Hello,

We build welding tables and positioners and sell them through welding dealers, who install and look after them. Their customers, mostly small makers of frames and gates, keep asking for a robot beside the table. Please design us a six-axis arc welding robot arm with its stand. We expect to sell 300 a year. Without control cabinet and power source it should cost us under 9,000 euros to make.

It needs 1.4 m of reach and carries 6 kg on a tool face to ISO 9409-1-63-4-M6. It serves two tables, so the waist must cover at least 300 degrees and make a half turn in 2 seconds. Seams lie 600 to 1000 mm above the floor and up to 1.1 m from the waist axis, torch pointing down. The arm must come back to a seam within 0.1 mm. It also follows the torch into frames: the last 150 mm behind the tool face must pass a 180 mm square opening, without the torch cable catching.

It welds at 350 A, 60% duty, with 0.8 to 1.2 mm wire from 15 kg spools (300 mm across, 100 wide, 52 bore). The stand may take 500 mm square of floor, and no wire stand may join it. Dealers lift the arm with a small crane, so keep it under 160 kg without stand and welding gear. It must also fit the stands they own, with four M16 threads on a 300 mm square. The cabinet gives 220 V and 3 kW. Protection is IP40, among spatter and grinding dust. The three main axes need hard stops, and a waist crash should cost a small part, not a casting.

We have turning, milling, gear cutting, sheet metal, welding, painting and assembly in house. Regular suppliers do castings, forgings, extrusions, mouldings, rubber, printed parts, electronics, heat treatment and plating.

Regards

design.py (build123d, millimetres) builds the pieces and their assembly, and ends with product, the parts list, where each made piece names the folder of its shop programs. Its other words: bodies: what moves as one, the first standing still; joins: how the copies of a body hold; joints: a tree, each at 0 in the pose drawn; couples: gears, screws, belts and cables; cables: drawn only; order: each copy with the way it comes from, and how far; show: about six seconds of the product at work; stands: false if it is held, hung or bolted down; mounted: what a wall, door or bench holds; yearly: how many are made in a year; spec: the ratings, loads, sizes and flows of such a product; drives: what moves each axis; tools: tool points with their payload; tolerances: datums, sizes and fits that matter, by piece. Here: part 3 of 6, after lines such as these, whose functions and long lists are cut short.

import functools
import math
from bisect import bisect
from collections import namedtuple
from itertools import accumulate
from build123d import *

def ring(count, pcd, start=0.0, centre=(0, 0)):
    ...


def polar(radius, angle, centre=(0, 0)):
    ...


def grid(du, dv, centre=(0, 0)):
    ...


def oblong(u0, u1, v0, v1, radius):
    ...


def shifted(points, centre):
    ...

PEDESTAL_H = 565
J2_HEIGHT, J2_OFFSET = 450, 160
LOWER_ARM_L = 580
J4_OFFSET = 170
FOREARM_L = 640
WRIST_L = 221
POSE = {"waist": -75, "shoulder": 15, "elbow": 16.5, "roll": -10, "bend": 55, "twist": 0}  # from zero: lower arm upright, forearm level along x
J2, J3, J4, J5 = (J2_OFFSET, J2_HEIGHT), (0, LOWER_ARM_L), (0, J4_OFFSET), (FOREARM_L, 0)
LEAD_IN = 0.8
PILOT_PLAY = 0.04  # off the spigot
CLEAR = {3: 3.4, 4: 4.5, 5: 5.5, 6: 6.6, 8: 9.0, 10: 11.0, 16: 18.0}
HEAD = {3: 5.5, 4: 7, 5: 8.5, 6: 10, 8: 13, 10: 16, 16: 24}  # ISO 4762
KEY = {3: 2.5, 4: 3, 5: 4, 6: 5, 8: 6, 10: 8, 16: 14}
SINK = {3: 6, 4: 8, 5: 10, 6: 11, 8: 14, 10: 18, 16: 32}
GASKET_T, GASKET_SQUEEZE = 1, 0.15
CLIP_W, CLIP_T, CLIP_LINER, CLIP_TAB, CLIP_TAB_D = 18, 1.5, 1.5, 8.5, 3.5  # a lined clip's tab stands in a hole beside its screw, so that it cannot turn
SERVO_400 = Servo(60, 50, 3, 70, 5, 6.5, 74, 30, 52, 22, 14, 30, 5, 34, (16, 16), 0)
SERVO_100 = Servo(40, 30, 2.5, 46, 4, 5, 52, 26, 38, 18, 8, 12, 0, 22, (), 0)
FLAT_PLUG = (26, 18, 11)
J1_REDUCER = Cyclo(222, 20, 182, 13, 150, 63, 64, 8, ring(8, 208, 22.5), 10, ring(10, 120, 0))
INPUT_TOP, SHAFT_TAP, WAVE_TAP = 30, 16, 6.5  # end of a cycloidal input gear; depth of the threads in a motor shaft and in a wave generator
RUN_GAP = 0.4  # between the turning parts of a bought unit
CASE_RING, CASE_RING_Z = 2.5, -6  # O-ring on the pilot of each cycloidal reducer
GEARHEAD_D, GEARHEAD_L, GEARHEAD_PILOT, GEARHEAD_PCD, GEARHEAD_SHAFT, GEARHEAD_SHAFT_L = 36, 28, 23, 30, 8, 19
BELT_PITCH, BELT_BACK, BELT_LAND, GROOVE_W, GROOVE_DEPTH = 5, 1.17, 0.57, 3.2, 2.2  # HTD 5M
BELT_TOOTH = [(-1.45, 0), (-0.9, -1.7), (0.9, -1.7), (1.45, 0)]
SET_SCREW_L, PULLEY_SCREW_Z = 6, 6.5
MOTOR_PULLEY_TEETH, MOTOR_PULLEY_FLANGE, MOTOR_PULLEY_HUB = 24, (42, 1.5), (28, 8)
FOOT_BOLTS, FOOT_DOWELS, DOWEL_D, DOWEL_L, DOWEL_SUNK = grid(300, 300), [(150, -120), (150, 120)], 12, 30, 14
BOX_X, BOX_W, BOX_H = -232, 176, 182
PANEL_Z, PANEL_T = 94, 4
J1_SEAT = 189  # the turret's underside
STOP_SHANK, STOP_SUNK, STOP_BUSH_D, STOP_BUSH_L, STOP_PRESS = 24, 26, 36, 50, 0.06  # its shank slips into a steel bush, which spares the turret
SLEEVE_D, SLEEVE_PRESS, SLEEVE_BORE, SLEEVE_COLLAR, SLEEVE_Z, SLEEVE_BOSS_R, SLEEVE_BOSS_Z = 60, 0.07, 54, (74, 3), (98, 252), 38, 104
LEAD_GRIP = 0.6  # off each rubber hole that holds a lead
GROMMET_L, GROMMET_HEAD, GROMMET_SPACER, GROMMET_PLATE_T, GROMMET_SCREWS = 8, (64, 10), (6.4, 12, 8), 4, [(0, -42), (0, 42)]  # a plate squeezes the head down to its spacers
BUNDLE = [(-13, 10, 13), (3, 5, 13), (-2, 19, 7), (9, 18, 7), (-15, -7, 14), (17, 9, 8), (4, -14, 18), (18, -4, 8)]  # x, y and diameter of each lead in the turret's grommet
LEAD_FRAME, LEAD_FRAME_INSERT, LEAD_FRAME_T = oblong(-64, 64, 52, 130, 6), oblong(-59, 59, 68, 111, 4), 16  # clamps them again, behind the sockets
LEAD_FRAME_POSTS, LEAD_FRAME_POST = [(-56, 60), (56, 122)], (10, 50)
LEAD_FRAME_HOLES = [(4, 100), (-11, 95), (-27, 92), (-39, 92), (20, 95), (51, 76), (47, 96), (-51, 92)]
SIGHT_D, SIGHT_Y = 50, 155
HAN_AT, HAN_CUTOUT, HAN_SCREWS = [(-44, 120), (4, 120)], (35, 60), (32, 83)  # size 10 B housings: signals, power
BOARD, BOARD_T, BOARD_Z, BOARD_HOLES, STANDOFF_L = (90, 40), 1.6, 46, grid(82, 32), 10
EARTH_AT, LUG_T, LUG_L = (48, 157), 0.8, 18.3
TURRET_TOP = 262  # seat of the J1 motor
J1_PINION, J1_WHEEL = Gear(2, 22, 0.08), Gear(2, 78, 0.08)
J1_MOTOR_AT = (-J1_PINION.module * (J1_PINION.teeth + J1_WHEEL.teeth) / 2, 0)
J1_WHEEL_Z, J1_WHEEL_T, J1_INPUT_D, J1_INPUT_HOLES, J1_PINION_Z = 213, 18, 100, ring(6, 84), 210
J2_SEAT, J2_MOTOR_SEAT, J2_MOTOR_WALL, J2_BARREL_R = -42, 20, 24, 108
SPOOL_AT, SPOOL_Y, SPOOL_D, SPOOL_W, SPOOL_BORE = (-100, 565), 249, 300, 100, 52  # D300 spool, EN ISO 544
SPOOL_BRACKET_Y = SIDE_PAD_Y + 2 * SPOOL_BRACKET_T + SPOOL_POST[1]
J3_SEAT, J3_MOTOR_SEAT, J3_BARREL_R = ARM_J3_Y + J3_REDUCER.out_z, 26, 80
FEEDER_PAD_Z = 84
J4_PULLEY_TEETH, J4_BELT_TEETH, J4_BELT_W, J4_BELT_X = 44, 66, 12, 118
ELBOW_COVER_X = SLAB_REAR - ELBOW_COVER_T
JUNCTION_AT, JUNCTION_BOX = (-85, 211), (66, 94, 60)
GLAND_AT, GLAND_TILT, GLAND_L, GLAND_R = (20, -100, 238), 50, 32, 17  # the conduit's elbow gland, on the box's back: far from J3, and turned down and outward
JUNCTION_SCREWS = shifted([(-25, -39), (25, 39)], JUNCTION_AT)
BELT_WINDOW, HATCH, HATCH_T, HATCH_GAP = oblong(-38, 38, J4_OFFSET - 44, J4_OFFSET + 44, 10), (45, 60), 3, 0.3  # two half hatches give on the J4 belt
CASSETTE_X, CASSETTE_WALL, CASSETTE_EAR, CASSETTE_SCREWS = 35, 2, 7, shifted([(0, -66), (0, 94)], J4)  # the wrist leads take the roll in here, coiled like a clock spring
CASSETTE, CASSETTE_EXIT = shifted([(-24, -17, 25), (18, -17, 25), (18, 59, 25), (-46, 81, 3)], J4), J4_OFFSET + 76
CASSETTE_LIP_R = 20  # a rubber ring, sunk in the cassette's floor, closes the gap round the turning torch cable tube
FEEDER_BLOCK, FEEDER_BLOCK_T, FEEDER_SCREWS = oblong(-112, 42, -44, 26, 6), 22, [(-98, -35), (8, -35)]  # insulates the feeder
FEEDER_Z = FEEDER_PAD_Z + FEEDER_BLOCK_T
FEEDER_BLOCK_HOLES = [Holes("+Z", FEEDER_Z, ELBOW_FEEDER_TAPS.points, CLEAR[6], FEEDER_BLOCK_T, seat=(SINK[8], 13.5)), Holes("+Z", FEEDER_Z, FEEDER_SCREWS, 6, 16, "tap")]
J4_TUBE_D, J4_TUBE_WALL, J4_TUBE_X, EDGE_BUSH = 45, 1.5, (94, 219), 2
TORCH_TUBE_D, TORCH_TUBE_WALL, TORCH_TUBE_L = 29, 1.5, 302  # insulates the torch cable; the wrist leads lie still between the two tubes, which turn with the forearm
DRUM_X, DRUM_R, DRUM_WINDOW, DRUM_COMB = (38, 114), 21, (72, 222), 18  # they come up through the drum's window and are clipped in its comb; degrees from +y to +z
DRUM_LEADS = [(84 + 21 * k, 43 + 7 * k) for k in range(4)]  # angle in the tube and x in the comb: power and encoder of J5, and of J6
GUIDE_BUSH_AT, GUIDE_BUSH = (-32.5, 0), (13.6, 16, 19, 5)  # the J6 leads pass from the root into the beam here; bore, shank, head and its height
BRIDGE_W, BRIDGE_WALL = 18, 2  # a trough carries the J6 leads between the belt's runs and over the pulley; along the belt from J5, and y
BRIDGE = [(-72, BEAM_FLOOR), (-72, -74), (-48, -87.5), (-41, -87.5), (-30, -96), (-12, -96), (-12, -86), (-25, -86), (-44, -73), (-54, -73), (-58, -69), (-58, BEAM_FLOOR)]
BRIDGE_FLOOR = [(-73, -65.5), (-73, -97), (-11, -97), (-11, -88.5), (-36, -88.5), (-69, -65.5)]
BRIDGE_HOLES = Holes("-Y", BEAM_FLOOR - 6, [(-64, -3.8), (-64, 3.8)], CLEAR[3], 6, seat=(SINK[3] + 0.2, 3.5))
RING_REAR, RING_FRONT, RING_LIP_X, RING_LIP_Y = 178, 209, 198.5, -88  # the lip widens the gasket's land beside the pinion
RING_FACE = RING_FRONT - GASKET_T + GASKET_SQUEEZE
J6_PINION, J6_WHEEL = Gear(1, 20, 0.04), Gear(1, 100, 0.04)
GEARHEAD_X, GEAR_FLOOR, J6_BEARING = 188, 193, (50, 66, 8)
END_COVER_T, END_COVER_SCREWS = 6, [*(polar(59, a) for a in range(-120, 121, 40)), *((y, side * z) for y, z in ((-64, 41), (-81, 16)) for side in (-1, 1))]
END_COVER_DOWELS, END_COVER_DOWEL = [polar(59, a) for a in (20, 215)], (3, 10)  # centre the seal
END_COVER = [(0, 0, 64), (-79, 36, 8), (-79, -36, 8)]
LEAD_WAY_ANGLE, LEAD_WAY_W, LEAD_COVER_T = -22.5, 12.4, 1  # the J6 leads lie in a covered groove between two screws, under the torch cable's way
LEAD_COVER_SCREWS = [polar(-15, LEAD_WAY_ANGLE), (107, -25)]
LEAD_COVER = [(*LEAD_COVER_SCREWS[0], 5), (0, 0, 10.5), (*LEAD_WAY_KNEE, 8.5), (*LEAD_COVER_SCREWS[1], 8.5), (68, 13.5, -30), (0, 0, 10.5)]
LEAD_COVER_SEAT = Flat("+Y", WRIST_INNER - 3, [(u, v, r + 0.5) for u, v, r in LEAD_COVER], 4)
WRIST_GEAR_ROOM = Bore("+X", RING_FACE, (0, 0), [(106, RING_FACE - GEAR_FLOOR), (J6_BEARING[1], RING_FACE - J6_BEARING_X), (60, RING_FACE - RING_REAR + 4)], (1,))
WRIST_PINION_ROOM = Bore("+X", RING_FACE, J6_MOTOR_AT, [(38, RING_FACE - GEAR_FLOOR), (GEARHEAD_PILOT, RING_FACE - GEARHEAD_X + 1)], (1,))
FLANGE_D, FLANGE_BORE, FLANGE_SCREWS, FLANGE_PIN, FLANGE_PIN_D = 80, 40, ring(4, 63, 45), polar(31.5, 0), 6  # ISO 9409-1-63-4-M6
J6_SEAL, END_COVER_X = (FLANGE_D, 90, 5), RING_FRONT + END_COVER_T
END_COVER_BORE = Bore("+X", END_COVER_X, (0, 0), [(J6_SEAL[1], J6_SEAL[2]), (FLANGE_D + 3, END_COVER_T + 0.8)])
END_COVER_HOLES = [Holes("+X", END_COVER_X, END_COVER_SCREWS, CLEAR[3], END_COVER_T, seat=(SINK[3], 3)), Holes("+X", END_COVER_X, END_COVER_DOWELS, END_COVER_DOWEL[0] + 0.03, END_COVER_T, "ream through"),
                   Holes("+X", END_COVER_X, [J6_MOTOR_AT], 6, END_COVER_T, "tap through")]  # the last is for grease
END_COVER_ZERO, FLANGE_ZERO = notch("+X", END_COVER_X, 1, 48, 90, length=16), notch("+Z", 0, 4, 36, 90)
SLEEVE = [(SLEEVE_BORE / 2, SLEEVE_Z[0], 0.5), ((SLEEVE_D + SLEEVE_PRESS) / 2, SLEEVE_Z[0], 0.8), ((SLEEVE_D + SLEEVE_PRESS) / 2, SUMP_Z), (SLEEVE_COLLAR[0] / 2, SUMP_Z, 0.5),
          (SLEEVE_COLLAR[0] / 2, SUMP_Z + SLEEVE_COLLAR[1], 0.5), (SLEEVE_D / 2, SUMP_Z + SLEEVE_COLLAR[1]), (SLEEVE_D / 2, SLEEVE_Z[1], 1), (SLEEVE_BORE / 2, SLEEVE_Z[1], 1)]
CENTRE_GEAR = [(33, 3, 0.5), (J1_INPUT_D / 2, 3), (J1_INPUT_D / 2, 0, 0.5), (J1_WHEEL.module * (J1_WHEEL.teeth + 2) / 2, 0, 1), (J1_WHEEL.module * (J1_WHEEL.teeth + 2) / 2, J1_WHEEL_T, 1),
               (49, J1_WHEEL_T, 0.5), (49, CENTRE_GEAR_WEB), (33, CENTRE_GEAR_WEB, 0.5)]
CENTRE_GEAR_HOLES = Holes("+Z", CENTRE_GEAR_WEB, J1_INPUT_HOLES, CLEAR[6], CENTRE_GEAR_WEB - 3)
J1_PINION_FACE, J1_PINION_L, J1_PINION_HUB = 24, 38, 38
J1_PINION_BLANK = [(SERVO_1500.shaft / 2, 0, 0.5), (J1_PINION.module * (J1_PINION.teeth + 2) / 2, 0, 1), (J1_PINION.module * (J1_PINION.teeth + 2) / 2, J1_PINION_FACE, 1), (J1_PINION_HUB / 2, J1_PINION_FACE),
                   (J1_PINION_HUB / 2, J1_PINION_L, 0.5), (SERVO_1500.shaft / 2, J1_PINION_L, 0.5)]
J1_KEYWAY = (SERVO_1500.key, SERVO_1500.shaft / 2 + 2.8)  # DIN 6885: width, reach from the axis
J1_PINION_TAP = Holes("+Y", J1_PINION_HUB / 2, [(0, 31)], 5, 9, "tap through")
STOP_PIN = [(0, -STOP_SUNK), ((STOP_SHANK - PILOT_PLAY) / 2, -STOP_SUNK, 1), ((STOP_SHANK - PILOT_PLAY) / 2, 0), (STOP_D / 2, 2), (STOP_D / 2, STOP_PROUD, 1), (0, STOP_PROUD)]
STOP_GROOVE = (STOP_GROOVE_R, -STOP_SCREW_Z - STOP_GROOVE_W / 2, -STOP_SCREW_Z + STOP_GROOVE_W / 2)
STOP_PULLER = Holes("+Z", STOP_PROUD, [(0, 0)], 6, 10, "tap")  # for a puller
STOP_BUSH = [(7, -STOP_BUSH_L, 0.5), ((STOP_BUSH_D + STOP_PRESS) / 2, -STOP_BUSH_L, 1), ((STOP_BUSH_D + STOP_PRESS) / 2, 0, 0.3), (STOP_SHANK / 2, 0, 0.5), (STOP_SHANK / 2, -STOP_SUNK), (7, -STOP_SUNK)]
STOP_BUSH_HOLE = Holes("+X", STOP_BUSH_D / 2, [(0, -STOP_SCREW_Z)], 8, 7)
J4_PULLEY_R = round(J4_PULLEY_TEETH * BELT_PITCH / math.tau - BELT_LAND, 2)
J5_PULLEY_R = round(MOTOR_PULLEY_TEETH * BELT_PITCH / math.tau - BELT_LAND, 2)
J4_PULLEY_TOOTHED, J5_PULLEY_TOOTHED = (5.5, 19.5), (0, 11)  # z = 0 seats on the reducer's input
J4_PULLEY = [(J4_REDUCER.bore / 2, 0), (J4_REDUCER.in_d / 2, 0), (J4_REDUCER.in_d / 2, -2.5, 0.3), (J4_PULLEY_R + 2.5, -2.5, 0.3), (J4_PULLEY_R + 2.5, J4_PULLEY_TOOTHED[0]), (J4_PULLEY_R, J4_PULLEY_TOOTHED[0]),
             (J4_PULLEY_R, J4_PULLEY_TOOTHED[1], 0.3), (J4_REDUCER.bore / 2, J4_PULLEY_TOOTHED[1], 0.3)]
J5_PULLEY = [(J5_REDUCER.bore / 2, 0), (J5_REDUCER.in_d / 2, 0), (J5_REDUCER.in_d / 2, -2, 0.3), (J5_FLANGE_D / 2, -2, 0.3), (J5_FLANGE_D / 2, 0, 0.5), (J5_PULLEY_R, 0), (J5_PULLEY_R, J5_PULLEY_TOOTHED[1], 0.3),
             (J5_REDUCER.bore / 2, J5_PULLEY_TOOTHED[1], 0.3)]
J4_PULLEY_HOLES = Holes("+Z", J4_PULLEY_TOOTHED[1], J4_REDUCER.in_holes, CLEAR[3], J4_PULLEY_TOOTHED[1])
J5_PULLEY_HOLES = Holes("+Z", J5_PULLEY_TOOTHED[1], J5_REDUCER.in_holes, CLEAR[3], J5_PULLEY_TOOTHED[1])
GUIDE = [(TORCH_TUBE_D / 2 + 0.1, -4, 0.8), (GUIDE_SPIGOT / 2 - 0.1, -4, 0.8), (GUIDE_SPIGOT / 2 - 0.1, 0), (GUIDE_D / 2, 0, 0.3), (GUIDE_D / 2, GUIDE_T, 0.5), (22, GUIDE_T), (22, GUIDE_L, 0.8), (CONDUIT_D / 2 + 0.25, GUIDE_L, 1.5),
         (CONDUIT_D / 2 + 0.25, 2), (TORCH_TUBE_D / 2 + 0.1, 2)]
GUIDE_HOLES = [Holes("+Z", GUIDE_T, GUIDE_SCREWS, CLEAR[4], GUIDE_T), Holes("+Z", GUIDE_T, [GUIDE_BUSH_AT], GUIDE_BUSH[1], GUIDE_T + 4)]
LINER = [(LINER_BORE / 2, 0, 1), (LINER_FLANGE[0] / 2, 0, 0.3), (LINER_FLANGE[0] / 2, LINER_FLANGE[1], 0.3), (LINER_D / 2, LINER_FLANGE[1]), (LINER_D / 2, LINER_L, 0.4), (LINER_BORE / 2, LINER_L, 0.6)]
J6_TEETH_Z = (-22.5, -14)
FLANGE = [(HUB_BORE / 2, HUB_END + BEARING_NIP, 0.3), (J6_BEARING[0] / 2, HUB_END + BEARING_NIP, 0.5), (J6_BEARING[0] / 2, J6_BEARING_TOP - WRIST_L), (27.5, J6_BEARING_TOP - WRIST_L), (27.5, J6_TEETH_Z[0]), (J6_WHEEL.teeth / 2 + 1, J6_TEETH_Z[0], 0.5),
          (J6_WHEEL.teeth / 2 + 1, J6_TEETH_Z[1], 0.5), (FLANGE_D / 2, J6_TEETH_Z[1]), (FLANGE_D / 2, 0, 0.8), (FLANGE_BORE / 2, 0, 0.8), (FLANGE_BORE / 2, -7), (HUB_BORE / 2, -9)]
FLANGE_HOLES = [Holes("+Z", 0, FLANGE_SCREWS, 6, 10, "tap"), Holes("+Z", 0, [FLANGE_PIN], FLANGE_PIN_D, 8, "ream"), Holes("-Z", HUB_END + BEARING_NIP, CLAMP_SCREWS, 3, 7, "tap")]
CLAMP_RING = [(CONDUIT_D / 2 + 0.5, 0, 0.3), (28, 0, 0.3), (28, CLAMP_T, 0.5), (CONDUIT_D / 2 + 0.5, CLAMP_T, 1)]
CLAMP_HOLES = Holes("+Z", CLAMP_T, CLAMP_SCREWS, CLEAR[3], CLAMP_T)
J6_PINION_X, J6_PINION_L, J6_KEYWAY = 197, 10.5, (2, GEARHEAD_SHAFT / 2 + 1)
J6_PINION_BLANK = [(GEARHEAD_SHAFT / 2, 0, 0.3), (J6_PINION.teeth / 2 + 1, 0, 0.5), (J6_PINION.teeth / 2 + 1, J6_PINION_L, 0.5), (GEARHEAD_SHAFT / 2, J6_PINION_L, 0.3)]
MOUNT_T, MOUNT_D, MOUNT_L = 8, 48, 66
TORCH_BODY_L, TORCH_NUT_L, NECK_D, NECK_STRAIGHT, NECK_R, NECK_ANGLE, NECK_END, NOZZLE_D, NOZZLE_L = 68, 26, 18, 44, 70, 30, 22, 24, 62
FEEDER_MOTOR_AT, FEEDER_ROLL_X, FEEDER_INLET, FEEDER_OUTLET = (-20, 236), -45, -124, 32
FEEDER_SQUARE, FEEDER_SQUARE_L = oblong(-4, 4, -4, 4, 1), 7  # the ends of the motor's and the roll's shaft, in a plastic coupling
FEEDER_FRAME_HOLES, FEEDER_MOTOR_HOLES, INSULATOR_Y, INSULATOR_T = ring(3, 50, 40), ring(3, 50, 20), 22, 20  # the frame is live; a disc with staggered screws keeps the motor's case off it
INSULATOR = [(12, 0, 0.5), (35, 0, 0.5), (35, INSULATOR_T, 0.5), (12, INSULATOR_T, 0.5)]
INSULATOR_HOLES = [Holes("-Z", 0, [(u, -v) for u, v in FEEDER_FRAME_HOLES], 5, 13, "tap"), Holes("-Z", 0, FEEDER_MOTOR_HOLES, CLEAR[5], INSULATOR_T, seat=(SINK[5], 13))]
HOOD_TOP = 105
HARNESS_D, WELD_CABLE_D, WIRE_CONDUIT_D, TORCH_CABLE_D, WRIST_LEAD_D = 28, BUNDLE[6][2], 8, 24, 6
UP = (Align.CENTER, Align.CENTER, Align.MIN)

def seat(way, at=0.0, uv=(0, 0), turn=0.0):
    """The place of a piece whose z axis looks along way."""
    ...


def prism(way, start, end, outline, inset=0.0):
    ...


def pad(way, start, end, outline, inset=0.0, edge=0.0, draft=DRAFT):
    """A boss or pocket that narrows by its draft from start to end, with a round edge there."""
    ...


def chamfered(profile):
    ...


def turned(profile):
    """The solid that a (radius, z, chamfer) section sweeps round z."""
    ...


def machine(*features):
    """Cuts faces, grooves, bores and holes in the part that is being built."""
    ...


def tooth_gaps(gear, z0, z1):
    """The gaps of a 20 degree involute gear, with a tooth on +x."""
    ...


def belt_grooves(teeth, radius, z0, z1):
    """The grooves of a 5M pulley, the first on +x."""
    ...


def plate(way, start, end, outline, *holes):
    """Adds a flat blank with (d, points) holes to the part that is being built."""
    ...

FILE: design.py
def make_j6_end_cover():
    with BuildPart() as part:
        plate("+X", RING_FRONT, END_COVER_X, END_COVER)
        machine(END_COVER_BORE, *END_COVER_HOLES, END_COVER_ZERO)
    return part.part


def make_j6_gasket():
    with BuildPart() as part:
        plate("+X", RING_FACE, RING_FACE + GASKET_T, END_COVER, (CLEAR[3], END_COVER_SCREWS + END_COVER_DOWELS), *((room.steps[0][0] + 2 * LEAD_IN, [room.centre]) for room in (WRIST_GEAR_ROOM, WRIST_PINION_ROOM)))
    return part.part


def make_lead_cover():
    with BuildPart() as part:
        plate("+Y", LEAD_COVER_SEAT.at, LEAD_COVER_SEAT.at + LEAD_COVER_T, LEAD_COVER, (CLEAR[3], LEAD_COVER_SCREWS))
    return part.part


def make_cassette_lip():
    with BuildPart() as part:
        plate("+X", CASSETTE_X, CASSETTE_X + GASKET_T, [(*J4, CASSETTE_LIP_R)], (TORCH_TUBE_D, [J4]))
    return part.part


def make_feeder_block():
    with BuildPart() as part:
        plate("+Z", FEEDER_PAD_Z, FEEDER_Z, FEEDER_BLOCK)
        machine(*FEEDER_BLOCK_HOLES)
    return part.part


# ================================================================ turned pieces and gears
def keyway(width, reach, length):
    return Solid.make_box(reach, width, length, Plane((0, -width / 2, 0)))


def make_cable_sleeve():
    with BuildPart() as part:
        add(turned(SLEEVE))
    return part.part


def make_centre_gear():
    with BuildPart() as part:
        add(turned(CENTRE_GEAR))
        add(tooth_gaps(J1_WHEEL, 0, J1_WHEEL_T), mode=Mode.SUBTRACT)
        machine(CENTRE_GEAR_HOLES)
    return part.part


def make_j1_pinion():
    with BuildPart() as part:
        add(turned(J1_PINION_BLANK))
        add(tooth_gaps(J1_PINION, 0, J1_PINION_FACE), mode=Mode.SUBTRACT)
        add(keyway(*J1_KEYWAY, J1_PINION_L), mode=Mode.SUBTRACT)
        machine(J1_PINION_TAP)
    return part.part


def make_stop_pin():
    r, low, high = STOP_GROOVE
    with BuildPart() as part:
        add(turned(STOP_PIN))
        add(turned([(r, low), (STOP_SHANK, low), (STOP_SHANK, high), (r, high)]), mode=Mode.SUBTRACT)
        machine(STOP_PULLER)
    return part.part


def make_stop_bush():
    with BuildPart() as part:
        add(turned(STOP_BUSH))
        machine(STOP_BUSH_HOLE)
    return part.part


def make_j4_pulley():
    with BuildPart() as part:
        add(turned(J4_PULLEY))
        add(belt_grooves(J4_PULLEY_TEETH, J4_PULLEY_R, *J4_PULLEY_TOOTHED), mode=Mode.SUBTRACT)
        machine(J4_PULLEY_HOLES)
    return part.part


def make_j5_pulley():
    with BuildPart() as part:
        add(turned(J5_PULLEY))
        add(belt_grooves(MOTOR_PULLEY_TEETH, J5_PULLEY_R, *J5_PULLEY_TOOTHED), mode=Mode.SUBTRACT)
        machine(J5_PULLEY_HOLES)
    return part.part


def make_j4_cable_tube():
    with BuildPart() as part:
        Cylinder(J4_TUBE_D / 2, J4_TUBE_X[1] - J4_TUBE_X[0], align=UP)
        Hole(J4_TUBE_D / 2 - J4_TUBE_WALL)
    return part.part


def make_torch_cable_tube():
    with BuildPart() as part:
        Cylinder(TORCH_TUBE_D / 2, TORCH_TUBE_L, align=UP)
        Hole(TORCH_TUBE_D / 2 - TORCH_TUBE_WALL)
    return part.part


def make_j5_liner():
    with BuildPart() as part:
        add(turned(LINER))
    return part.part


def make_feeder_insulator():
    with BuildPart() as part:
        add(turned(INSULATOR))
        machine(*INSULATOR_HOLES)
    return part.part


def make_cable_guide():
    with BuildPart() as part:
        add(turned(GUIDE))
        machine(*GUIDE_HOLES)
    return part.part


def make_tool_flange():
    with BuildPart() as part:
        add(turned(FLANGE))
        add(tooth_gaps(J6_WHEEL, *J6_TEETH_Z), mode=Mode.SUBTRACT)
        machine(*FLANGE_HOLES, FLANGE_ZERO)
    return part.part


def make_clamp_ring():
    with BuildPart() as part:
        add(turned(CLAMP_RING))
        machine(CLAMP_HOLES)
    return part.part


def make_j6_pinion():
    with BuildPart() as part:
        add(turned(J6_PINION_BLANK))
        add(tooth_gaps(J6_PINION, 0, J6_PINION_L), mode=Mode.SUBTRACT)
        add(keyway(*J6_KEYWAY, J6_PINION_L), mode=Mode.SUBTRACT)
    return part.part


# ================================================================ printed lead guides
def make_lead_drum():
    (rear, front), bore, shoulder, spigot = DRUM_X, TORCH_TUBE_D / 2 + 0.25, J4_TUBE_X[0], J4_TUBE_D / 2 - J4_TUBE_WALL - 0.15
    lead_r, comb_end = DRUM_R + WRIST_LEAD_D / 2, DRUM_LEADS[-1][1] + 5
    edge = Plane.XZ.rotated((0, 0, DRUM_WINDOW[1]))
    with BuildPart() as part:
        with BuildSketch(edge):
            Polygon(*chamfered([(bore, rear), (DRUM_R, rear), (DRUM_R, shoulder - 4), (J4_TUBE_D / 2, shoulder - 2), (J4_TUBE_D / 2, shoulder), (spigot, shoulder), (spigot, front, 1), (bore, front, 2)]), align=None)
        revolve(revolution_arc=360 + DRUM_WINDOW[0] - DRUM_WINDOW[1])
        with BuildSketch(edge):
            Polygon((DRUM_R - 1, rear), (lead_r + 2, rear), (lead_r + 2, comb_end), (DRUM_R - 1, comb_end), align=None)
            with Locations(*((lead_r, x) for _, x in DRUM_LEADS)):
                Circle(WRIST_LEAD_D / 2 - 0.1, mode=Mode.SUBTRACT)
        revolve(revolution_arc=DRUM_COMB)
    return part.part


def make_lead_cassette():
    floor, ear = CASSETTE_X + CASSETTE_WALL, ELBOW_COVER_X - CASSETTE_EAR
    with BuildPart() as part:
        plate("+X", ear, ELBOW_COVER_X, [(*at, 7) for at in CASSETTE_SCREWS], (CLEAR[4], CASSETTE_SCREWS))
        add(prism("+X", CASSETTE_X, ELBOW_COVER_X, CASSETTE, -CASSETTE_WALL))
        add(prism("+X", floor, ELBOW_COVER_X, CASSETTE), mode=Mode.SUBTRACT)
        add(prism("+X", CASSETTE_X, floor, [(*J4, TORCH_TUBE_D / 2 + 1.5)]), mode=Mode.SUBTRACT)
        add(prism("+X", CASSETTE_X, CASSETTE_X + GASKET_T, [(*J4, CASSETTE_LIP_R + 0.2)]), mode=Mode.SUBTRACT)
        add(prism("+X", floor, ELBOW_COVER_X, [(y, CASSETTE_EXIT, WRIST_LEAD_D / 2 + 1.5) for y in (-60, -40)]), mode=Mode.SUBTRACT)
        add(prism("+X", ELBOW_COVER_X - HATCH_T - 0.3, ELBOW_COVER_X, shifted(oblong(-HATCH[0], HATCH[0], -HATCH[1], HATCH[1], 8), J4), -0.5), mode=Mode.SUBTRACT)
    return part.part


def make_lead_bridge():
    with BuildPart() as part:
        for outline, half, mode in ((BRIDGE, BRIDGE_W / 2, Mode.ADD), (BRIDGE_FLOOR, BRIDGE_W / 2 - BRIDGE_WALL, Mode.SUBTRACT)):
            with BuildSketch():
                Polygon(*outline, align=None)
            extrude(amount=half, both=True, mode=mode)
        machine(BRIDGE_HOLES)
    return part.part


# ================================================================ bought: servo motors, flange on z = 0, shaft up, sockets toward +y; each shaft is drawn with its key
def rod(d, z0, z1, at=(0, 0)):
    return prism("+Z", z0, z1, [(*at, d / 2)])


def servo_frame(servo, z0, z1):
    """A length of the square frame, its corners hollowed for the flange screws."""
    half = servo.size / 2
    notches = [rod(HEAD[servo.m] + 2, z0, z1, at) for at in ring(4, servo.pcd, 45)] + [rod(HEAD[servo.m] * 1.6, z0, z1, at) for at in grid(servo.size, servo.size)]
    return prism("+Z", z0, z1, oblong(-half, half, -half, half, 2)).cut(*notches)


def socket_places(servo):
    """Where the power and the encoder socket stand."""
    return seat("+Y", servo.size / 2, (0, -servo.body * 0.6)), seat("+Y", servo.cap_d / 2, (0, -servo.body - servo.brake - servo.cap_l / 2))


def make_servo_stator(servo):
    half = servo.size / 2
    with BuildPart() as part:
        add(prism("+Z", -servo.flange, 0, oblong(-half, half, -half, half, servo.size / 16)))
        add(servo_frame(servo, -servo.body, -servo.flange))
        add(turned([(0, 0), (servo.pilot / 2 - PILOT_PLAY / 2, 0), (servo.pilot / 2 - PILOT_PLAY / 2, servo.pilot_l, 0.5), (0, servo.pilot_l)]))
        add([rod(CLEAR[servo.m], -servo.flange, 0, at) for at in ring(4, servo.pcd, 45)], mode=Mode.SUBTRACT)
        add(rod(servo.rotor + 2 * RUN_GAP, 5 - servo.body, -servo.flange - 3), mode=Mode.SUBTRACT)
        Hole(servo.shaft / 2 + 0.05)
        if servo.sockets:
            add(socket_places(servo)[0] * turned([(0, 0), (servo.sockets[0] / 2 + 4, 0), (servo.sockets[0] / 2 + 4, 4), (servo.sockets[0] / 2, 4), (servo.sockets[0] / 2, 16, 0.5), (0, 16)]))
    return part.part


def make_servo_rotor(servo):
    tail = -servo.body - servo.brake - servo.cap_l / 2
    with BuildPart() as part:
        add(turned([(0, tail), (servo.shaft / 2, tail), (servo.shaft / 2, 6 - servo.body), (servo.rotor / 2, 6 - servo.body), (servo.rotor / 2, -servo.flange - 4),
                    (servo.shaft / 2, -servo.flange - 4), (servo.shaft / 2, servo.shaft_l, 0.5), (0, servo.shaft_l)]))
        if servo.key:
            add(Pos(0, 0, servo.shaft_l * 0.35) * keyway(servo.key, servo.shaft / 2 + servo.key * 0.4, servo.shaft_l * 0.6))
        if servo.end_m:
            add(rod(servo.end_m, servo.shaft_l - SHAFT_TAP, servo.shaft_l), mode=Mode.SUBTRACT)
    return part.part


def make_servo_brake(servo):
    with BuildPart() as part:
        add(servo_frame(servo, -servo.body - servo.brake, -servo.body))
        add(rod(servo.shaft + 0.1, -servo.body - servo.brake, -servo.body), mode=Mode.SUBTRACT)
    return part.part


def make_servo_encoder(servo):
    top = -servo.body - servo.brake
    with BuildPart() as part:
        add(turned([(0, top - servo.cap_l), (servo.cap_d / 2, top - servo.cap_l, servo.cap_l / 8), (servo.cap_d / 2, top), (0, top)]))
        add(rod(servo.shaft + 0.1, top - servo.cap_l / 2 - 0.5, top), mode=Mode.SUBTRACT)
        if servo.sockets:
            add(socket_places(servo)[1] * turned([(0, -3), (10, -3), (10, 4), (servo.sockets[1] / 2, 4), (servo.sockets[1] / 2, 16, 0.5), (0, 16)]))
    return part.part


def make_elbow_plug(d):
    """Keyed round plug with a coupling nut; the lead leaves along +x."""
    with BuildPart() as part:
        add(turned([(d / 2, 5), (d / 2 + 4, 5, 1), (d / 2 + 4, 22, 1), (d / 2 + 1, 22), (d / 2 + 1, 26 + d, d / 4), (0, 26 + d), (0, 16), (d / 2, 16)]))
        add(seat("+X", 0, (0, 24 + d / 2)) * turned([(0, 0), (d * 0.42, 0), (d * 0.42, d), (d * 0.5, d), (d * 0.5, d * 1.5, 1), (0, d * 1.5)]))
    return part.part


def make_flat_plug():
    """The keyed twin plug of a wrist motor, latched in its socket; the two leads leave along -x."""
    long, wide, high = FLAT_PLUG
    with BuildPart() as part:
        add(pad("+Z", 0, high, oblong(-long / 2, long / 2, -wide / 2, wide / 2, 2), edge=1, draft=0.5))
    return part.part


def make_gearhead_housing():
    with BuildPart() as part:
        add(turned([(0, -GEARHEAD_L), (GEARHEAD_D / 2, -GEARHEAD_L), (GEARHEAD_D / 2, 0, 0.3), (GEARHEAD_PILOT / 2 - PILOT_PLAY / 2, 0), (GEARHEAD_PILOT / 2 - PILOT_PLAY / 2, 3, 0.5), (0, 3)]))
        add(rod(SERVO_100.pilot, -GEARHEAD_L, SERVO_100.pilot_l - GEARHEAD_L), mode=Mode.SUBTRACT)
        add(rod(22 + 2 * RUN_GAP, SERVO_100.shaft_l - GEARHEAD_L, -6), mode=Mode.SUBTRACT)
        Hole(GEARHEAD_SHAFT / 2 + 0.05)
        add([rod(3, -7, 0, at) for at in ring(4, GEARHEAD_PCD, 45)], mode=Mode.SUBTRACT)
    return part.part


def make_gearhead_output():
    low = SERVO_100.shaft_l - GEARHEAD_L + RUN_GAP
    with BuildPart() as part:
        add(turned([(0, low), (11, low), (11, -6.4), (GEARHEAD_SHAFT / 2, -6.4), (GEARHEAD_SHAFT / 2, 5), (5, 5), (5, J6_PINION_X - GEARHEAD_X), (GEARHEAD_SHAFT / 2 - 0.015, J6_PINION_X - GEARHEAD_X),
                    (GEARHEAD_SHAFT / 2 - 0.015, GEARHEAD_SHAFT_L, 0.5), (0, GEARHEAD_SHAFT_L)]))
        add(Pos(0, 0, 10) * keyway(J6_KEYWAY[0], J6_KEYWAY[1] - 0.2, 8))
    return part.part


# ================================================================ bought: reducers, seated on z = 0, output up
def make_cyclo_case(unit):
    r, groove = unit.pilot_d / 2 - PILOT_PLAY / 2, (CASE_RING * 0.8, CASE_RING * 0.68)
    bore, lip = unit.out_d / 2 + RUN_GAP, 2 - RUN_GAP - unit.pilot_l
    end = [(bore, lip), (J1_INPUT_D / 2 + RUN_GAP, lip), (J1_INPUT_D / 2 + RUN_GAP, -unit.pilot_l)] if unit.bore else [(bore, -unit.pilot_l)]  # a hollow unit carries its input
    with BuildPart() as part:
        add(turned([*end, (r, -unit.pilot_l, 1), (r, CASE_RING_Z - groove[1]), (r - groove[0], CASE_RING_Z - groove[1]), (r - groove[0], CASE_RING_Z + groove[1]), (r, CASE_RING_Z + groove[1]),
                    (r, 0), (unit.flange_d / 2, 0, 0.5), (unit.flange_d / 2, unit.flange_t, 0.5), (r - 1, unit.flange_t), (r - 1, unit.out_z - 7, 1), (bore, unit.out_z - 7)]))
        add([rod(CLEAR[unit.m], 0, unit.flange_t, at) for at in unit.holes], mode=Mode.SUBTRACT)
    return part.part


def make_cyclo_carrier(unit):
    inner = [(unit.bore / 2, unit.out_z), (unit.bore / 2, 2 - unit.pilot_l)] if unit.bore else [(10, unit.out_z), (10, 4), (19, 4), (19, 2 - unit.pilot_l)]
    with BuildPart() as part:
        add(turned([(unit.out_d / 2 - PILOT_PLAY / 2, 2 - unit.pilot_l, 1), (unit.out_d / 2 - PILOT_PLAY / 2, unit.out_z, 0.8), *inner]))
        add([rod(unit.out_m, unit.out_z - 2 * unit.out_m, unit.out_z, at) for at in unit.out_holes], mode=Mode.SUBTRACT)
    return part.part

def make_j1_reducer_input():
    low, top = J1_SEAT - J1_WHEEL_Z - 3, 2 - J1_REDUCER.pilot_l - RUN_GAP
    with BuildPart() as part:
        add(turned([(J1_REDUCER.bore / 2, low), (J1_INPUT_D / 2 - PILOT_PLAY / 2, low, 0.5), (J1_INPUT_D / 2 - PILOT_PLAY / 2, top), (J1_REDUCER.bore / 2, top)]))
        add([rod(6, low, low + 12, at) for at in J1_INPUT_HOLES], mode=Mode.SUBTRACT)
    return part.part


def make_cyclo_input(servo, gap):
    """The input gear, keyed on the motor's shaft; gap is the wall between motor and reducer."""
    low, tip = 10 - gap, servo.shaft_l - gap
    with BuildPart() as part:
        add(turned([(servo.shaft / 2, low, 0.5), (18, low, 1), (18, 3, 1), (9.5, 3), (9.5, INPUT_TOP, 1), (CLEAR[servo.end_m] / 2, INPUT_TOP), (CLEAR[servo.end_m] / 2, tip), (servo.shaft / 2, tip)]))
        add(Pos(0, 0, low) * keyway(servo.key, servo.shaft / 2 + servo.key * 0.4 + 0.3, tip - low), mode=Mode.SUBTRACT)
    return part.part


def make_wave_housing(unit):
    r = unit.body_d / 2 - PILOT_PLAY / 2
    with BuildPart() as part:
        add(turned([(unit.shaft / 2 + RUN_GAP, -unit.depth), (r, -unit.depth, 0.8), (r, 0), (unit.flange_d / 2, 0, 0.5), (unit.flange_d / 2, unit.flange_t, 0.5), (r, unit.flange_t), (r, unit.out_z - 5, 0.8),
                    (unit.out_d / 2 + RUN_GAP, unit.out_z - 5), (unit.out_d / 2 + RUN_GAP, 2), (unit.shaft / 2 + RUN_GAP, 2)]))
        add([rod(CLEAR[unit.m], 0, unit.flange_t, at) for at in unit.holes], mode=Mode.SUBTRACT)
    return part.part


def make_wave_output(unit):
    with BuildPart() as part:
        add(turned([(unit.shaft / 2 + RUN_GAP, 2 + RUN_GAP), (unit.out_d / 2 - PILOT_PLAY / 2, 2 + RUN_GAP), (unit.out_d / 2 - PILOT_PLAY / 2, unit.out_z, 0.5), (unit.shaft / 2 + RUN_GAP, unit.out_z)]))
        add([rod(unit.out_m, unit.out_z - 2 * unit.out_m, unit.out_z, at) for at in unit.out_holes], mode=Mode.SUBTRACT)
    return part.part


def make_wave_generator(unit):
    r, hub = unit.in_d / 2 - PILOT_PLAY / 2, -unit.depth - RUN_GAP
    with BuildPart() as part:
        add(turned([(unit.bore / 2, -unit.in_z), (r, -unit.in_z, 0.3), (r, hub), (unit.shaft / 2, hub), (unit.shaft / 2, unit.out_z - 1), (unit.bore / 2, unit.out_z - 1)]))
        add([rod(unit.in_m, -unit.in_z, WAVE_TAP - unit.in_z, at) for at in unit.in_holes], mode=Mode.SUBTRACT)
    return part.part


def make_j6_bearing_ring(outer):
    bore, od, width = J6_BEARING
    radii = ((bore + od) / 4 + RUN_GAP / 2, od / 2) if outer else (bore / 2, (bore + od) / 4 - RUN_GAP / 2)
    with BuildPart() as part:
        add(turned([(radii[0], 0, 0.3), (radii[1], 0, 0.3), (radii[1], width, 0.3), (radii[0], width, 0.3)]))
    return part.part


# ================================================================ bought: belts, pulleys, seals and fittings
def make_motor_pulley(belt_w):
    """Flanged, with a keyed hub; the teeth are centred on z = 0 and the hub lies above."""
    half, (flange_d, flange_t), (hub_d, hub_l) = belt_w / 2 + 1, MOTOR_PULLEY_FLANGE, MOTOR_PULLEY_HUB
    low, top = -half - flange_t, half + flange_t + hub_l
    with BuildPart() as part:
        add(turned([(SERVO_400.shaft / 2, low, 0.3), (flange_d / 2, low), (flange_d / 2, -half), (J5_PULLEY_R, -half), (J5_PULLEY_R, half), (flange_d / 2, half), (flange_d / 2, half + flange_t),
                    (hub_d / 2, half + flange_t), (hub_d / 2, top), (SERVO_400.shaft / 2, top, 0.3)]))
        add(belt_grooves(MOTOR_PULLEY_TEETH, J5_PULLEY_R, -half, half), mode=Mode.SUBTRACT)
        add(Pos(0, 0, low) * keyway(SERVO_400.key, SERVO_400.shaft / 2 + 2.3, top - low), mode=Mode.SUBTRACT)
        add(prism("+Y", 0, hub_d, [(0, top - hub_l / 2, 2.5)]), mode=Mode.SUBTRACT)
    return part.part


def make_belt(teeth, driven_teeth, distance, width):
    """Round the motor's pulley at the origin and the driven one on +x; a tooth lies at the far side of each."""
    r1, r2 = (n * BELT_PITCH / math.tau for n in (MOTOR_PULLEY_TEETH, driven_teeth))
    lean = math.asin((r2 - r1) / distance)
    wrap1, run, wrap2 = r1 * (math.pi / 2 - lean), distance * math.cos(lean), r2 * (math.pi / 2 + lean)
    stretch = (wrap1 + run + wrap2) / (teeth * BELT_PITCH / 2)

    def on_loop(s, out):
        side, s = math.copysign(1, s), abs(s) * stretch
        if s > wrap1 + run + wrap2:
            side, s = -side, 2 * (wrap1 + run + wrap2) - s
        if s < wrap1:
            x, y = polar(r1 + out, 180 - math.degrees(s / r1))
        elif s < wrap1 + run:
            x, y = polar(s - wrap1, math.degrees(lean), polar(r1 + out, 90 + math.degrees(lean)))
        else:
            x, y = polar(r2 + out, math.degrees((wrap1 + run + wrap2 - s) / r2), (distance, 0))
        return x, side * y, -width / 2

    inside = [on_loop(k * BELT_PITCH + along, deep - BELT_LAND + 0.06) for k in range(1 - teeth // 2, teeth // 2 + 1) for along, deep in BELT_TOOTH]
    with BuildPart() as part:
        add(prism("+Z", -width / 2, width / 2, [(0, 0, r1 + BELT_BACK), (distance, 0, r2 + BELT_BACK)]))
        add(Solid.extrude(Face(Wire.make_polygon(inside)), (0, 0, width)), mode=Mode.SUBTRACT)
    return part.part


def make_o_ring(bore, cord):
    with BuildPart() as part:
        Torus((bore + cord) / 2, cord / 2)
    return part.part


def make_lip_seal(shaft, outside, w):
    """The open side looks down."""
    r, od, wall = shaft / 2, outside / 2, (outside - shaft) / 8
    with BuildPart() as part:
        add(turned([(od, 0, wall / 4), (od, w, wall / 4), (r + 0.7 * wall, w), (r + 0.6 * wall, w - wall), (r, wall), (r + 0.7 * wall, 0.4), (r + 1.3 * wall, 1), (r + 1.3 * wall, w - wall), (od - wall, w - wall), (od - wall, 0)]))
    return part.part


def make_harness_grommet():
    r, (head_d, head_l) = SLEEVE_BORE / 2, GROMMET_HEAD
    top = head_l + GROMMET_PLATE_T
    with BuildPart() as part:
        add(turned([(0, -GROMMET_L), (r + 0.1, -GROMMET_L, 0.8), (r + 0.1, 0), (head_d / 2, 0), (head_d / 2, head_l), (r - 0.2, head_l), (r - 0.2, top, 0.8), (0, top)]))
        add([rod(d - LEAD_GRIP, -GROMMET_L, top, at) for *at, d in BUNDLE], mode=Mode.SUBTRACT)
    return part.part


def make_lead_frame():
    with BuildPart() as part:
        plate("+Z", -LEAD_FRAME_T, 0, LEAD_FRAME, (CLEAR[6], LEAD_FRAME_POSTS))
        add(prism("+Z", -LEAD_FRAME_T, 0, LEAD_FRAME_INSERT), mode=Mode.SUBTRACT)
    return part.part


def make_lead_frame_insert():
    with BuildPart() as part:
        plate("+Z", -LEAD_FRAME_T, 0, LEAD_FRAME_INSERT, *((lead[2] - LEAD_GRIP, [at]) for lead, at in zip(BUNDLE, LEAD_FRAME_HOLES)))
    return part.part


def make_sight_plug():
    r = SIGHT_D / 2
    with BuildPart() as part:
        add(turned([(0, 0), (r - 1.5, 0), (r - 1.5, -6), (r + 0.2, -6, 0.6), (r + 0.2, 0), (r + 2.5, 0), (r + 2.5, 2, 0.5), (0, 2)]))
    return part.part


def make_lead_bush():
    bore, shank, head, high = GUIDE_BUSH
    with BuildPart() as part:
        add(turned([(bore / 2, -10, 0.4), (shank / 2 + 0.2, -10, 0.6), (shank / 2 + 0.2, 0), (head / 2, 0), (head / 2, high, 0.5), (bore / 2, high, 1)]))
    return part.part


def make_buffer(buffer):
    with BuildPart() as part:
        add(turned([(0, -buffer.stud), (buffer.m / 2, -buffer.stud, buffer.m / 10), (buffer.m / 2, 0), (buffer.d / 2, 0), (buffer.d / 2, buffer.length, 2), (0, buffer.length)]))
    return part.part


def make_cap_screw(m, length):
    with BuildPart() as part:
        add(turned([(0, -length), (m / 2, -length, m / 10), (m / 2, 0), (HEAD[m] / 2, 0), (HEAD[m] / 2, m, m / 10), (0, m)]))
        with BuildSketch(Plane.XY.offset(m)):
            RegularPolygon(KEY[m] / 2, 6, major_radius=False)
        extrude(amount=-m * 0.55, mode=Mode.SUBTRACT)
    return part.part


def make_button_screw(m, length):
    with BuildPart() as part:
        add(turned([(0, -length), (m / 2, -length, m / 10), (m / 2, 0), (0.95 * m, 0), (0.95 * m, 0.08 * m), (0.86 * m, 0.22 * m), (0.65 * m, 0.43 * m), (0.4 * m, 0.55 * m), (0, 0.55 * m)]))
        with BuildSketch(Plane.XY.offset(0.55 * m)):
            RegularPolygon(m / 3, 6, major_radius=False)
        extrude(amount=-m * 0.35, mode=Mode.SUBTRACT)
    return part.part


def make_hexagon(across, high, d, length):
    """A hexagon head on z = 0 over its threaded end."""
    with BuildPart() as part:
        with BuildSketch():
            RegularPolygon(across / 2, 6, major_radius=False)
        extrude(amount=high)
        add(turned([(0, -length), (d / 2, -length, d / 12), (d / 2, 0), (0, 0)]))
    return part.part


def make_grease_nipple():
    with BuildPart() as part:
        add(make_hexagon(7, 3, 6, 5.5))
        add(turned([(0, 3), (2.4, 3), (2.4, 6), (3.25, 7.5), (3.25, 8.5), (1.8, 10.5), (0, 10.5)]))
    return part.part


def make_pin(d, length):
    with BuildPart() as part:
        add(turned([(0, 0), (d / 2, 0, 0.6), (d / 2, length, 0.6), (0, length)]))
    return part.part


def make_diamond_pin():
    """Relieved above the plate, so that it only clocks the base."""
    with BuildPart() as part:
        add(make_pin(DOWEL_D, DOWEL_L))
        with BuildSketch(Plane.XY.offset(DOWEL_SUNK + 1)):
            Circle(DOWEL_D)
            Polygon((8.5, 0), (0, 5), (-8.5, 0), (0, -5), align=None, mode=Mode.SUBTRACT)
        extrude(amount=DOWEL_L, mode=Mode.SUBTRACT)
    return part.part


def make_ring_terminal():
    """The ring lies on z = 0; the lead leaves along +x."""
    with BuildPart() as part:
        plate("+Z", 0, LUG_T, [(0, 0, 4.25), (7, 0, 1.7)], (4.3, [(0, 0)]))
        add(prism("+X", 7, LUG_L, [(0, 2, 2.45)]))
    return part.part


def make_edge_bush(tube_d, wall):
    """Pushed over the end of a tube that stands on z = 0."""
    outer, inner = tube_d / 2, tube_d / 2 - wall
    with BuildPart() as part:
        add(turned([(inner - 0.3, 0), (inner - 0.3, -2.5, 1), (outer + EDGE_BUSH, -2.5, 0.8), (outer + EDGE_BUSH, 5), (outer - 0.4, 5, 0.6), (outer - 0.4, 0)]))
    return part.part


def make_set_screw(m=5, length=SET_SCREW_L):
    with BuildPart() as part:
        add(turned([(0, -length), (m / 2, -length, 0.6), (m / 2, 0), (0, 0)]))
        with BuildSketch():
            RegularPolygon(m / 4, 6, major_radius=False)
        extrude(amount=-0.46 * m, mode=Mode.SUBTRACT)
    return part.part


def make_washer(bore, od, thick):
    with BuildPart() as part:
        Cylinder(od / 2, thick, align=UP)
        Hole(bore / 2)
    return part.part


def make_board_spacer():
    with BuildPart() as part:
        with BuildSketch():
            RegularPolygon(5.5 / 2, 6, major_radius=False)
        extrude(amount=STANDOFF_L)
        Hole(1.5)
    return part.part


def clip_loop(d, liner=CLIP_LINER):
    """Where the cable lies in a P-clip: across from the screw, and above the face."""
    return d / 2 + liner + 9, d / 2 + liner + CLIP_T + 0.3


def make_p_clip(d, liner=CLIP_LINER):
    loop, inside = clip_loop(d, liner), d / 2 + liner + 0.2
    with BuildPart() as part:
        add(prism("+Z", 0, 2 * CLIP_T, oblong(-7, loop[0], -CLIP_W / 2, CLIP_W / 2, 1)))
        add(prism("+Y", -CLIP_W / 2, CLIP_W / 2, [(*loop, inside + CLIP_T)]))
        add(prism("+Y", -CLIP_W / 2, CLIP_W / 2, [(*loop, inside)]), mode=Mode.SUBTRACT)
        if liner:
            add([prism("+Y", -1.5, 1.5, oblong(-CLIP_TAB - CLIP_T / 2, end, low, CLIP_T, 0.3)) for end, low in ((-5, 0), (CLIP_T / 2 - CLIP_TAB, -3))])
        add(rod(CLEAR[6], 0, 2 * CLIP_T), mode=Mode.SUBTRACT)
    return part.part


def make_clip_liner(d):
    """Its flared lips cover the band's edges."""
    bore, band_r, half = (d - LEAD_GRIP) / 2, d / 2 + CLIP_LINER + 0.2, CLIP_W / 2
    lip = [(band_r, half), (band_r + CLIP_T, half), (band_r + CLIP_T, half + CLIP_LINER, 0.5), (bore, half + CLIP_LINER, 1.5)]
    with BuildPart() as part:
        add(turned([(r, -z, *chamfer) for r, z, *chamfer in lip[::-1]] + lip))
    return part.part


def make_panel_socket():
    """Bulkhead housing of a heavy rectangular connector, with its locking lever."""
    with BuildPart() as part:
        plate("+Z", 0, 4, oblong(-21.5, 21.5, -46.5, 46.5, 4), (CLEAR[4], grid(*HAN_SCREWS)))
        add(prism("+Z", 4, 28, oblong(-20, 20, -36, 36, 4)))
        add(prism("+Z", -14, 0, oblong(-17, 17, -29, 29, 3)))
        add([prism("+X", side * 20, side * 23, [(-18, 14, 4), (18, 14, 4), (14, 24, 3), (-14, 24, 3)]) for side in (-1, 1)])
    return part.part


def make_cable_hood():
    with BuildPart() as part:
        add(pad("+Z", 28, HOOD_TOP - 26, oblong(-21, 21, -36.5, 36.5, 8), edge=5, draft=2))
        add(turned([(0, HOOD_TOP - 27), (15, HOOD_TOP - 27), (15, HOOD_TOP - 18), (12, HOOD_TOP - 18), (12, HOOD_TOP - 14), (14, HOOD_TOP - 14), (14, HOOD_TOP, 3), (0, HOOD_TOP)]))
    return part.part


CONDUIT_GLAND = Pos(*GLAND_AT) * Rot(180 - GLAND_TILT, 0, 0)


def make_junction_box():
    """Holds the plugs that part the harness."""
    (y, z), (wide, high, deep) = JUNCTION_AT, JUNCTION_BOX
    with BuildPart() as part:
        plate("-X", ELBOW_COVER_X, ELBOW_COVER_X - deep, oblong(y - wide / 2, y + wide / 2, z - high / 2, z + high / 2, 5), (CLEAR[4], JUNCTION_SCREWS))
        add([prism("-X", ELBOW_COVER_X - 10, ELBOW_COVER_X - deep, [(*at, SINK[4] / 2)]) for at in JUNCTION_SCREWS], mode=Mode.SUBTRACT)
        add(seat("-X", ELBOW_COVER_X - deep, GLAND_AT[1:]) * turned([(0, 0), (GLAND_R, 0), (GLAND_R, 2 * GLAND_R + 4, 3), (0, 2 * GLAND_R + 4)]))
        add(CONDUIT_GLAND * turned([(0, 0), (GLAND_R - 1, 0), (GLAND_R - 1, GLAND_L - 12), (GLAND_R, GLAND_L - 12), (GLAND_R, GLAND_L, 1), (0, GLAND_L)]))
    return part.part


def make_bulkhead(d):
    """A round panel fitting that its own nut holds."""
    with BuildPart() as part:
        add(turned([(0, -PANEL_T - d * 0.8), (d / 2, -PANEL_T - d * 0.8, 1), (d / 2, 0), (d * 0.65, 0), (d * 0.65, 6, 1), (d * 0.45, 6), (d * 0.45, d * 1.6, 1.5), (0, d * 1.6)]))
    return part.part


def make_bulkhead_nut(d):
    with BuildPart() as part:
        with BuildSketch():
            RegularPolygon(d * 0.58, 6, major_radius=False)
        extrude(amount=5)
        Hole(d / 2)
    return part.part


# ================================================================ bought: the welding set
def make_spool_spindle():
    with BuildPart() as part:
        add(turned([(5, 0), (30, 0), (30, 6), (12, 6), (12, 112), (0, 112), (0, 22), (5, 22)]))
    return part.part


def make_standoff(across, high):
    with BuildPart() as part:
        with BuildSketch():
            RegularPolygon(across / 2, 6, major_radius=False)
        extrude(amount=high)
        add([rod(6, 0, 12), rod(6, high - 12, high)], mode=Mode.SUBTRACT)
    return part.part


def make_wire_inlet():
    """A funnel for the wire; its shank lies in the clip and takes the conduit."""
    with BuildPart() as part:
        add(turned([(1, -CLIP_W / 2 - 2), (WIRE_CONDUIT_D / 2 + 0.2, -CLIP_W / 2 - 2, 0.5), (WIRE_CONDUIT_D / 2 + 0.2, CLIP_W / 2), (5.5, CLIP_W / 2), (10, CLIP_W / 2 + 18), (8, CLIP_W / 2 + 18), (1, CLIP_W / 2)]))
    return part.part


def make_spool_hub():
    seat_z = SPOOL_Y - SPOOL_BRACKET_Y
    with BuildPart() as part:
        add(turned([(12.1, 6), (30, 6), (55, seat_z - 4), (55, seat_z), (SPOOL_BORE / 2 - 0.3, seat_z), (SPOOL_BORE / 2 - 0.3, seat_z + SPOOL_W), (24, seat_z + SPOOL_W), (24, seat_z + SPOOL_W + 16, 1), (12.1, seat_z + SPOOL_W + 16)]))
        add(rod(9, seat_z, seat_z + 12, (44.5, 0)))
    return part.part


def make_spool_nut():
    with BuildPart() as part:
        add(turned([(24, 0), (42, 0), (42, 4), (33, 4), (33, 16, 2), (24, 16)]))
    return part.part


def make_spool():
    r = SPOOL_D / 2
    with BuildPart() as part:
        add(turned([(SPOOL_BORE / 2, 0), (r, 0, 1), (r, 5, 1), (105, 5), (105, SPOOL_W - 5), (r, SPOOL_W - 5, 1), (r, SPOOL_W, 1), (SPOOL_BORE / 2, SPOOL_W)]))
        for z0, z1 in ((0, 40), (SPOOL_W - 40, SPOOL_W)):
            add([prism("+Z", z0, z1, [(*polar(64, angle), 7), (*polar(84, angle), 15)]) for angle in range(30, 360, 60)] + [prism("+Z", z0, z1, [(44.5, 0, 5)])], mode=Mode.SUBTRACT)
    return part.part


def make_wire_coil():
    with BuildPart() as part:
        add(turned([(105, 5), (138, 5), (138, SPOOL_W - 5), (105, SPOOL_W - 5)]))
    return part.part


def make_feeder_frame():
    """Cast roll stand with its foot, rolls, wire inlet, torch outlet and pressure screw."""
    with BuildPart() as part:
        plate("+Z", FEEDER_Z, FEEDER_Z + 6, oblong(-108, 18, -43, 22, 5), (CLEAR[6], FEEDER_SCREWS))
        add(prism("+Y", 8, 22, [(-98, FEEDER_Z + 10, 6), (8, FEEDER_Z + 10, 6), (FEEDER_MOTOR_AT[0], FEEDER_MOTOR_AT[1], 33), (-96, 226, 10)]))
        for x0, x1 in ((-106, -84), (-6, 16)):
            add(prism("+X", x0, x1, oblong(-16, 12, FEEDER_Z + 3, J4_OFFSET + 18, 3)))
        add(prism("+Y", -20, 8, [(-94, 218, 7), (-40, 218, 7), (-88, 250, 9)]))
        add(seat("+Z", 250, (-88, -7)) * turned([(0, 0), (6, 0), (6, 10), (11, 10), (11, 30, 2), (0, 30)]))
        add(seat("+X", 16, J4) * turned([(0, 0), (15, 0), (15, FEEDER_OUTLET - 16, 2), (0, FEEDER_OUTLET - 16)]))
        add(seat("-X", -106, J4) * turned([(0, 0), (8, 0), (8, -FEEDER_INLET - 106, 1), (0, -FEEDER_INLET - 106)]))
        roll = turned([(0, 0), (20, 0), (20, 7.4), (19.4, 8), (20, 8.6), (20, 14, 1), (8, 14), (8, 22, 1), (0, 22)])
        add([seat("-Y", 8, (FEEDER_ROLL_X, J4_OFFSET + side * 20.1)) * roll for side in (-1, 1)])
        add(prism("+Y", INSULATOR_Y, INSULATOR_Y + FEEDER_SQUARE_L, shifted(FEEDER_SQUARE, FEEDER_MOTOR_AT)))
        add([prism("+Y", 8, 22, [(*at, CLEAR[5] / 2)]) for at in shifted(FEEDER_FRAME_HOLES, FEEDER_MOTOR_AT)], mode=Mode.SUBTRACT)
    return part.part


def make_feeder_motor():
    with BuildPart() as part:
        add(turned([(0, 0), (33, 0), (33, 46, 2), (29, 46), (29, 112), (31, 112), (31, 134, 4), (0, 134)]))
        add(prism("-Z", 0, -FEEDER_SQUARE_L, FEEDER_SQUARE))
        add([rod(5, 0, 14, at) for at in FEEDER_MOTOR_HOLES], mode=Mode.SUBTRACT)
    return part.part


def make_feeder_coupling():
    with BuildPart() as part:
        add(make_pin(20, INSULATOR_T))
        add([prism("+Z", z, z + FEEDER_SQUARE_L, FEEDER_SQUARE, -0.05) for z in (0, INSULATOR_T - FEEDER_SQUARE_L)], mode=Mode.SUBTRACT)
    return part.part


def make_collision_mount():
    with BuildPart() as part:
        add(turned([(12, -3), (FLANGE_BORE / 2 - PILOT_PLAY / 2, -3, 0.5), (FLANGE_BORE / 2 - PILOT_PLAY / 2, 0), (FLANGE_D / 2, 0), (FLANGE_D / 2, MOUNT_T, 1), (MOUNT_D / 2, MOUNT_T), (MOUNT_D / 2, 18), (MOUNT_D / 2 - 3, 20),
                    (MOUNT_D / 2, 23), (MOUNT_D / 2 - 3, 26), (MOUNT_D / 2, 29), (MOUNT_D / 2, MOUNT_L, 1), (15, MOUNT_L), (15, MOUNT_L - 16), (12, MOUNT_L - 16)]))
        add([rod(CLEAR[6], 0, MOUNT_T, at) for at in FLANGE_SCREWS], mode=Mode.SUBTRACT)
        add(Rot(0, 0, 167) * prism("+X", MOUNT_D / 2 - 6, MOUNT_D, [(0, 37, 5)]), mode=Mode.SUBTRACT)  # over the screw that clamps the torch
        add(rod(FLANGE_PIN_D - 0.02, -6, 0, FLANGE_PIN))
    return part.part


def make_torch_body():
    with BuildPart() as part:
        add(turned([(0, -15), (15, -15, 1), (15, 0), (22, 0, 1), (22, TORCH_BODY_L, 2), (0, TORCH_BODY_L)]))
        add(Rot(0, 0, 215) * prism("+Y", -9, 9, oblong(14, 34, 10, TORCH_BODY_L - 4, 3)))
    return part.part


def make_torch_nut():
    with BuildPart() as part:
        add(turned([(0, 0), (20, 0, 1), (20, TORCH_NUT_L - 6), (15, TORCH_NUT_L), (0, TORCH_NUT_L)]))
        add([rod(3, 2, TORCH_NUT_L, at) for at in ring(16, 41)], mode=Mode.SUBTRACT)
    return part.part


NECK_BEND_END = Pos(0, -NECK_R, NECK_STRAIGHT) * Rot(NECK_ANGLE, 0, 0) * Pos(0, NECK_R, 0)


def make_torch_neck():
    with BuildPart() as part:
        Cylinder(NECK_D / 2, NECK_STRAIGHT, align=UP)
        with BuildSketch(Plane.XY.offset(NECK_STRAIGHT)):
            Circle(NECK_D / 2)
        revolve(axis=Axis((0, -NECK_R, NECK_STRAIGHT), (1, 0, 0)), revolution_arc=NECK_ANGLE)
        add(NECK_BEND_END * turned([(0, 0), (NECK_D / 2, 0), (NECK_D / 2, NECK_END + 18), (5, NECK_END + 24), (5, NECK_END + 34), (0, NECK_END + 34)]))
    return part.part


def make_gas_nozzle():
    with BuildPart() as part:
        add(turned([(NECK_D / 2, 0), (NOZZLE_D / 2, 0, 1), (NOZZLE_D / 2, NOZZLE_L - 18), (9.5, NOZZLE_L), (8, NOZZLE_L), (NECK_D / 2, NOZZLE_L - 18)]))
    return part.part


def make_contact_tip():
    with BuildPart() as part:
        add(turned([(0, 34), (4, 34), (4, NOZZLE_L - 8), (2.2, NOZZLE_L - 1), (0.6, NOZZLE_L - 1), (0.6, NOZZLE_L + 14), (0, NOZZLE_L + 14)]))
    return part.part


# ================================================================ the links' frames in the pose, and where things sit on them
def frames(pose):
    base = Pos(0, 0, PEDESTAL_H)
    turret = base * Rot(0, 0, pose["waist"])
    arm = turret * Pos(J2_OFFSET, 0, J2_HEIGHT) * Rot(0, pose["shoulder"], 0)
    elbow = arm * Pos(0, 0, LOWER_ARM_L) * Rot(0, pose["elbow"], 0)
    forearm = elbow * Pos(0, 0, J4_OFFSET) * Rot(pose["roll"], 0, 0)
    wrist = forearm * Pos(FOREARM_L, 0, 0) * Rot(0, pose["bend"], 0)
    flange = wrist * Pos(WRIST_L, 0, 0) * Rot(pose["twist"], 0, 0)
    return {"floor": Pos(0, 0, 0), "base": base, "turret": turret, "lower arm": arm, "elbow housing": elbow, "forearm": forearm, "wrist": wrist, "flange": flange}


FRAME = frames(POSE)
FLOOR, BASE, TURRET, LOWER_ARM, ELBOW, FOREARM, WRIST, TOOL = FRAME.values()
PANEL = BASE * Location(Plane((BOX_X, 0, 0), x_dir=(0, -1, 0), z_dir=(-1, 0, 0)))
FRAME["panel"] = PANEL
J1_UNIT, J1_MOTOR = TURRET * seat("-Z", J1_SEAT), TURRET * seat("-Z", TURRET_TOP, J1_MOTOR_AT, 180)
J2_UNIT, J2_MOTOR = TURRET * seat("-Y", J2_SEAT, J2), TURRET * seat("-Y", J2_MOTOR_SEAT, J2)
J3_UNIT, J3_MOTOR = ELBOW * seat("-Y", J3_SEAT), ELBOW * seat("-Y", J3_MOTOR_SEAT, (0, 0), 90)
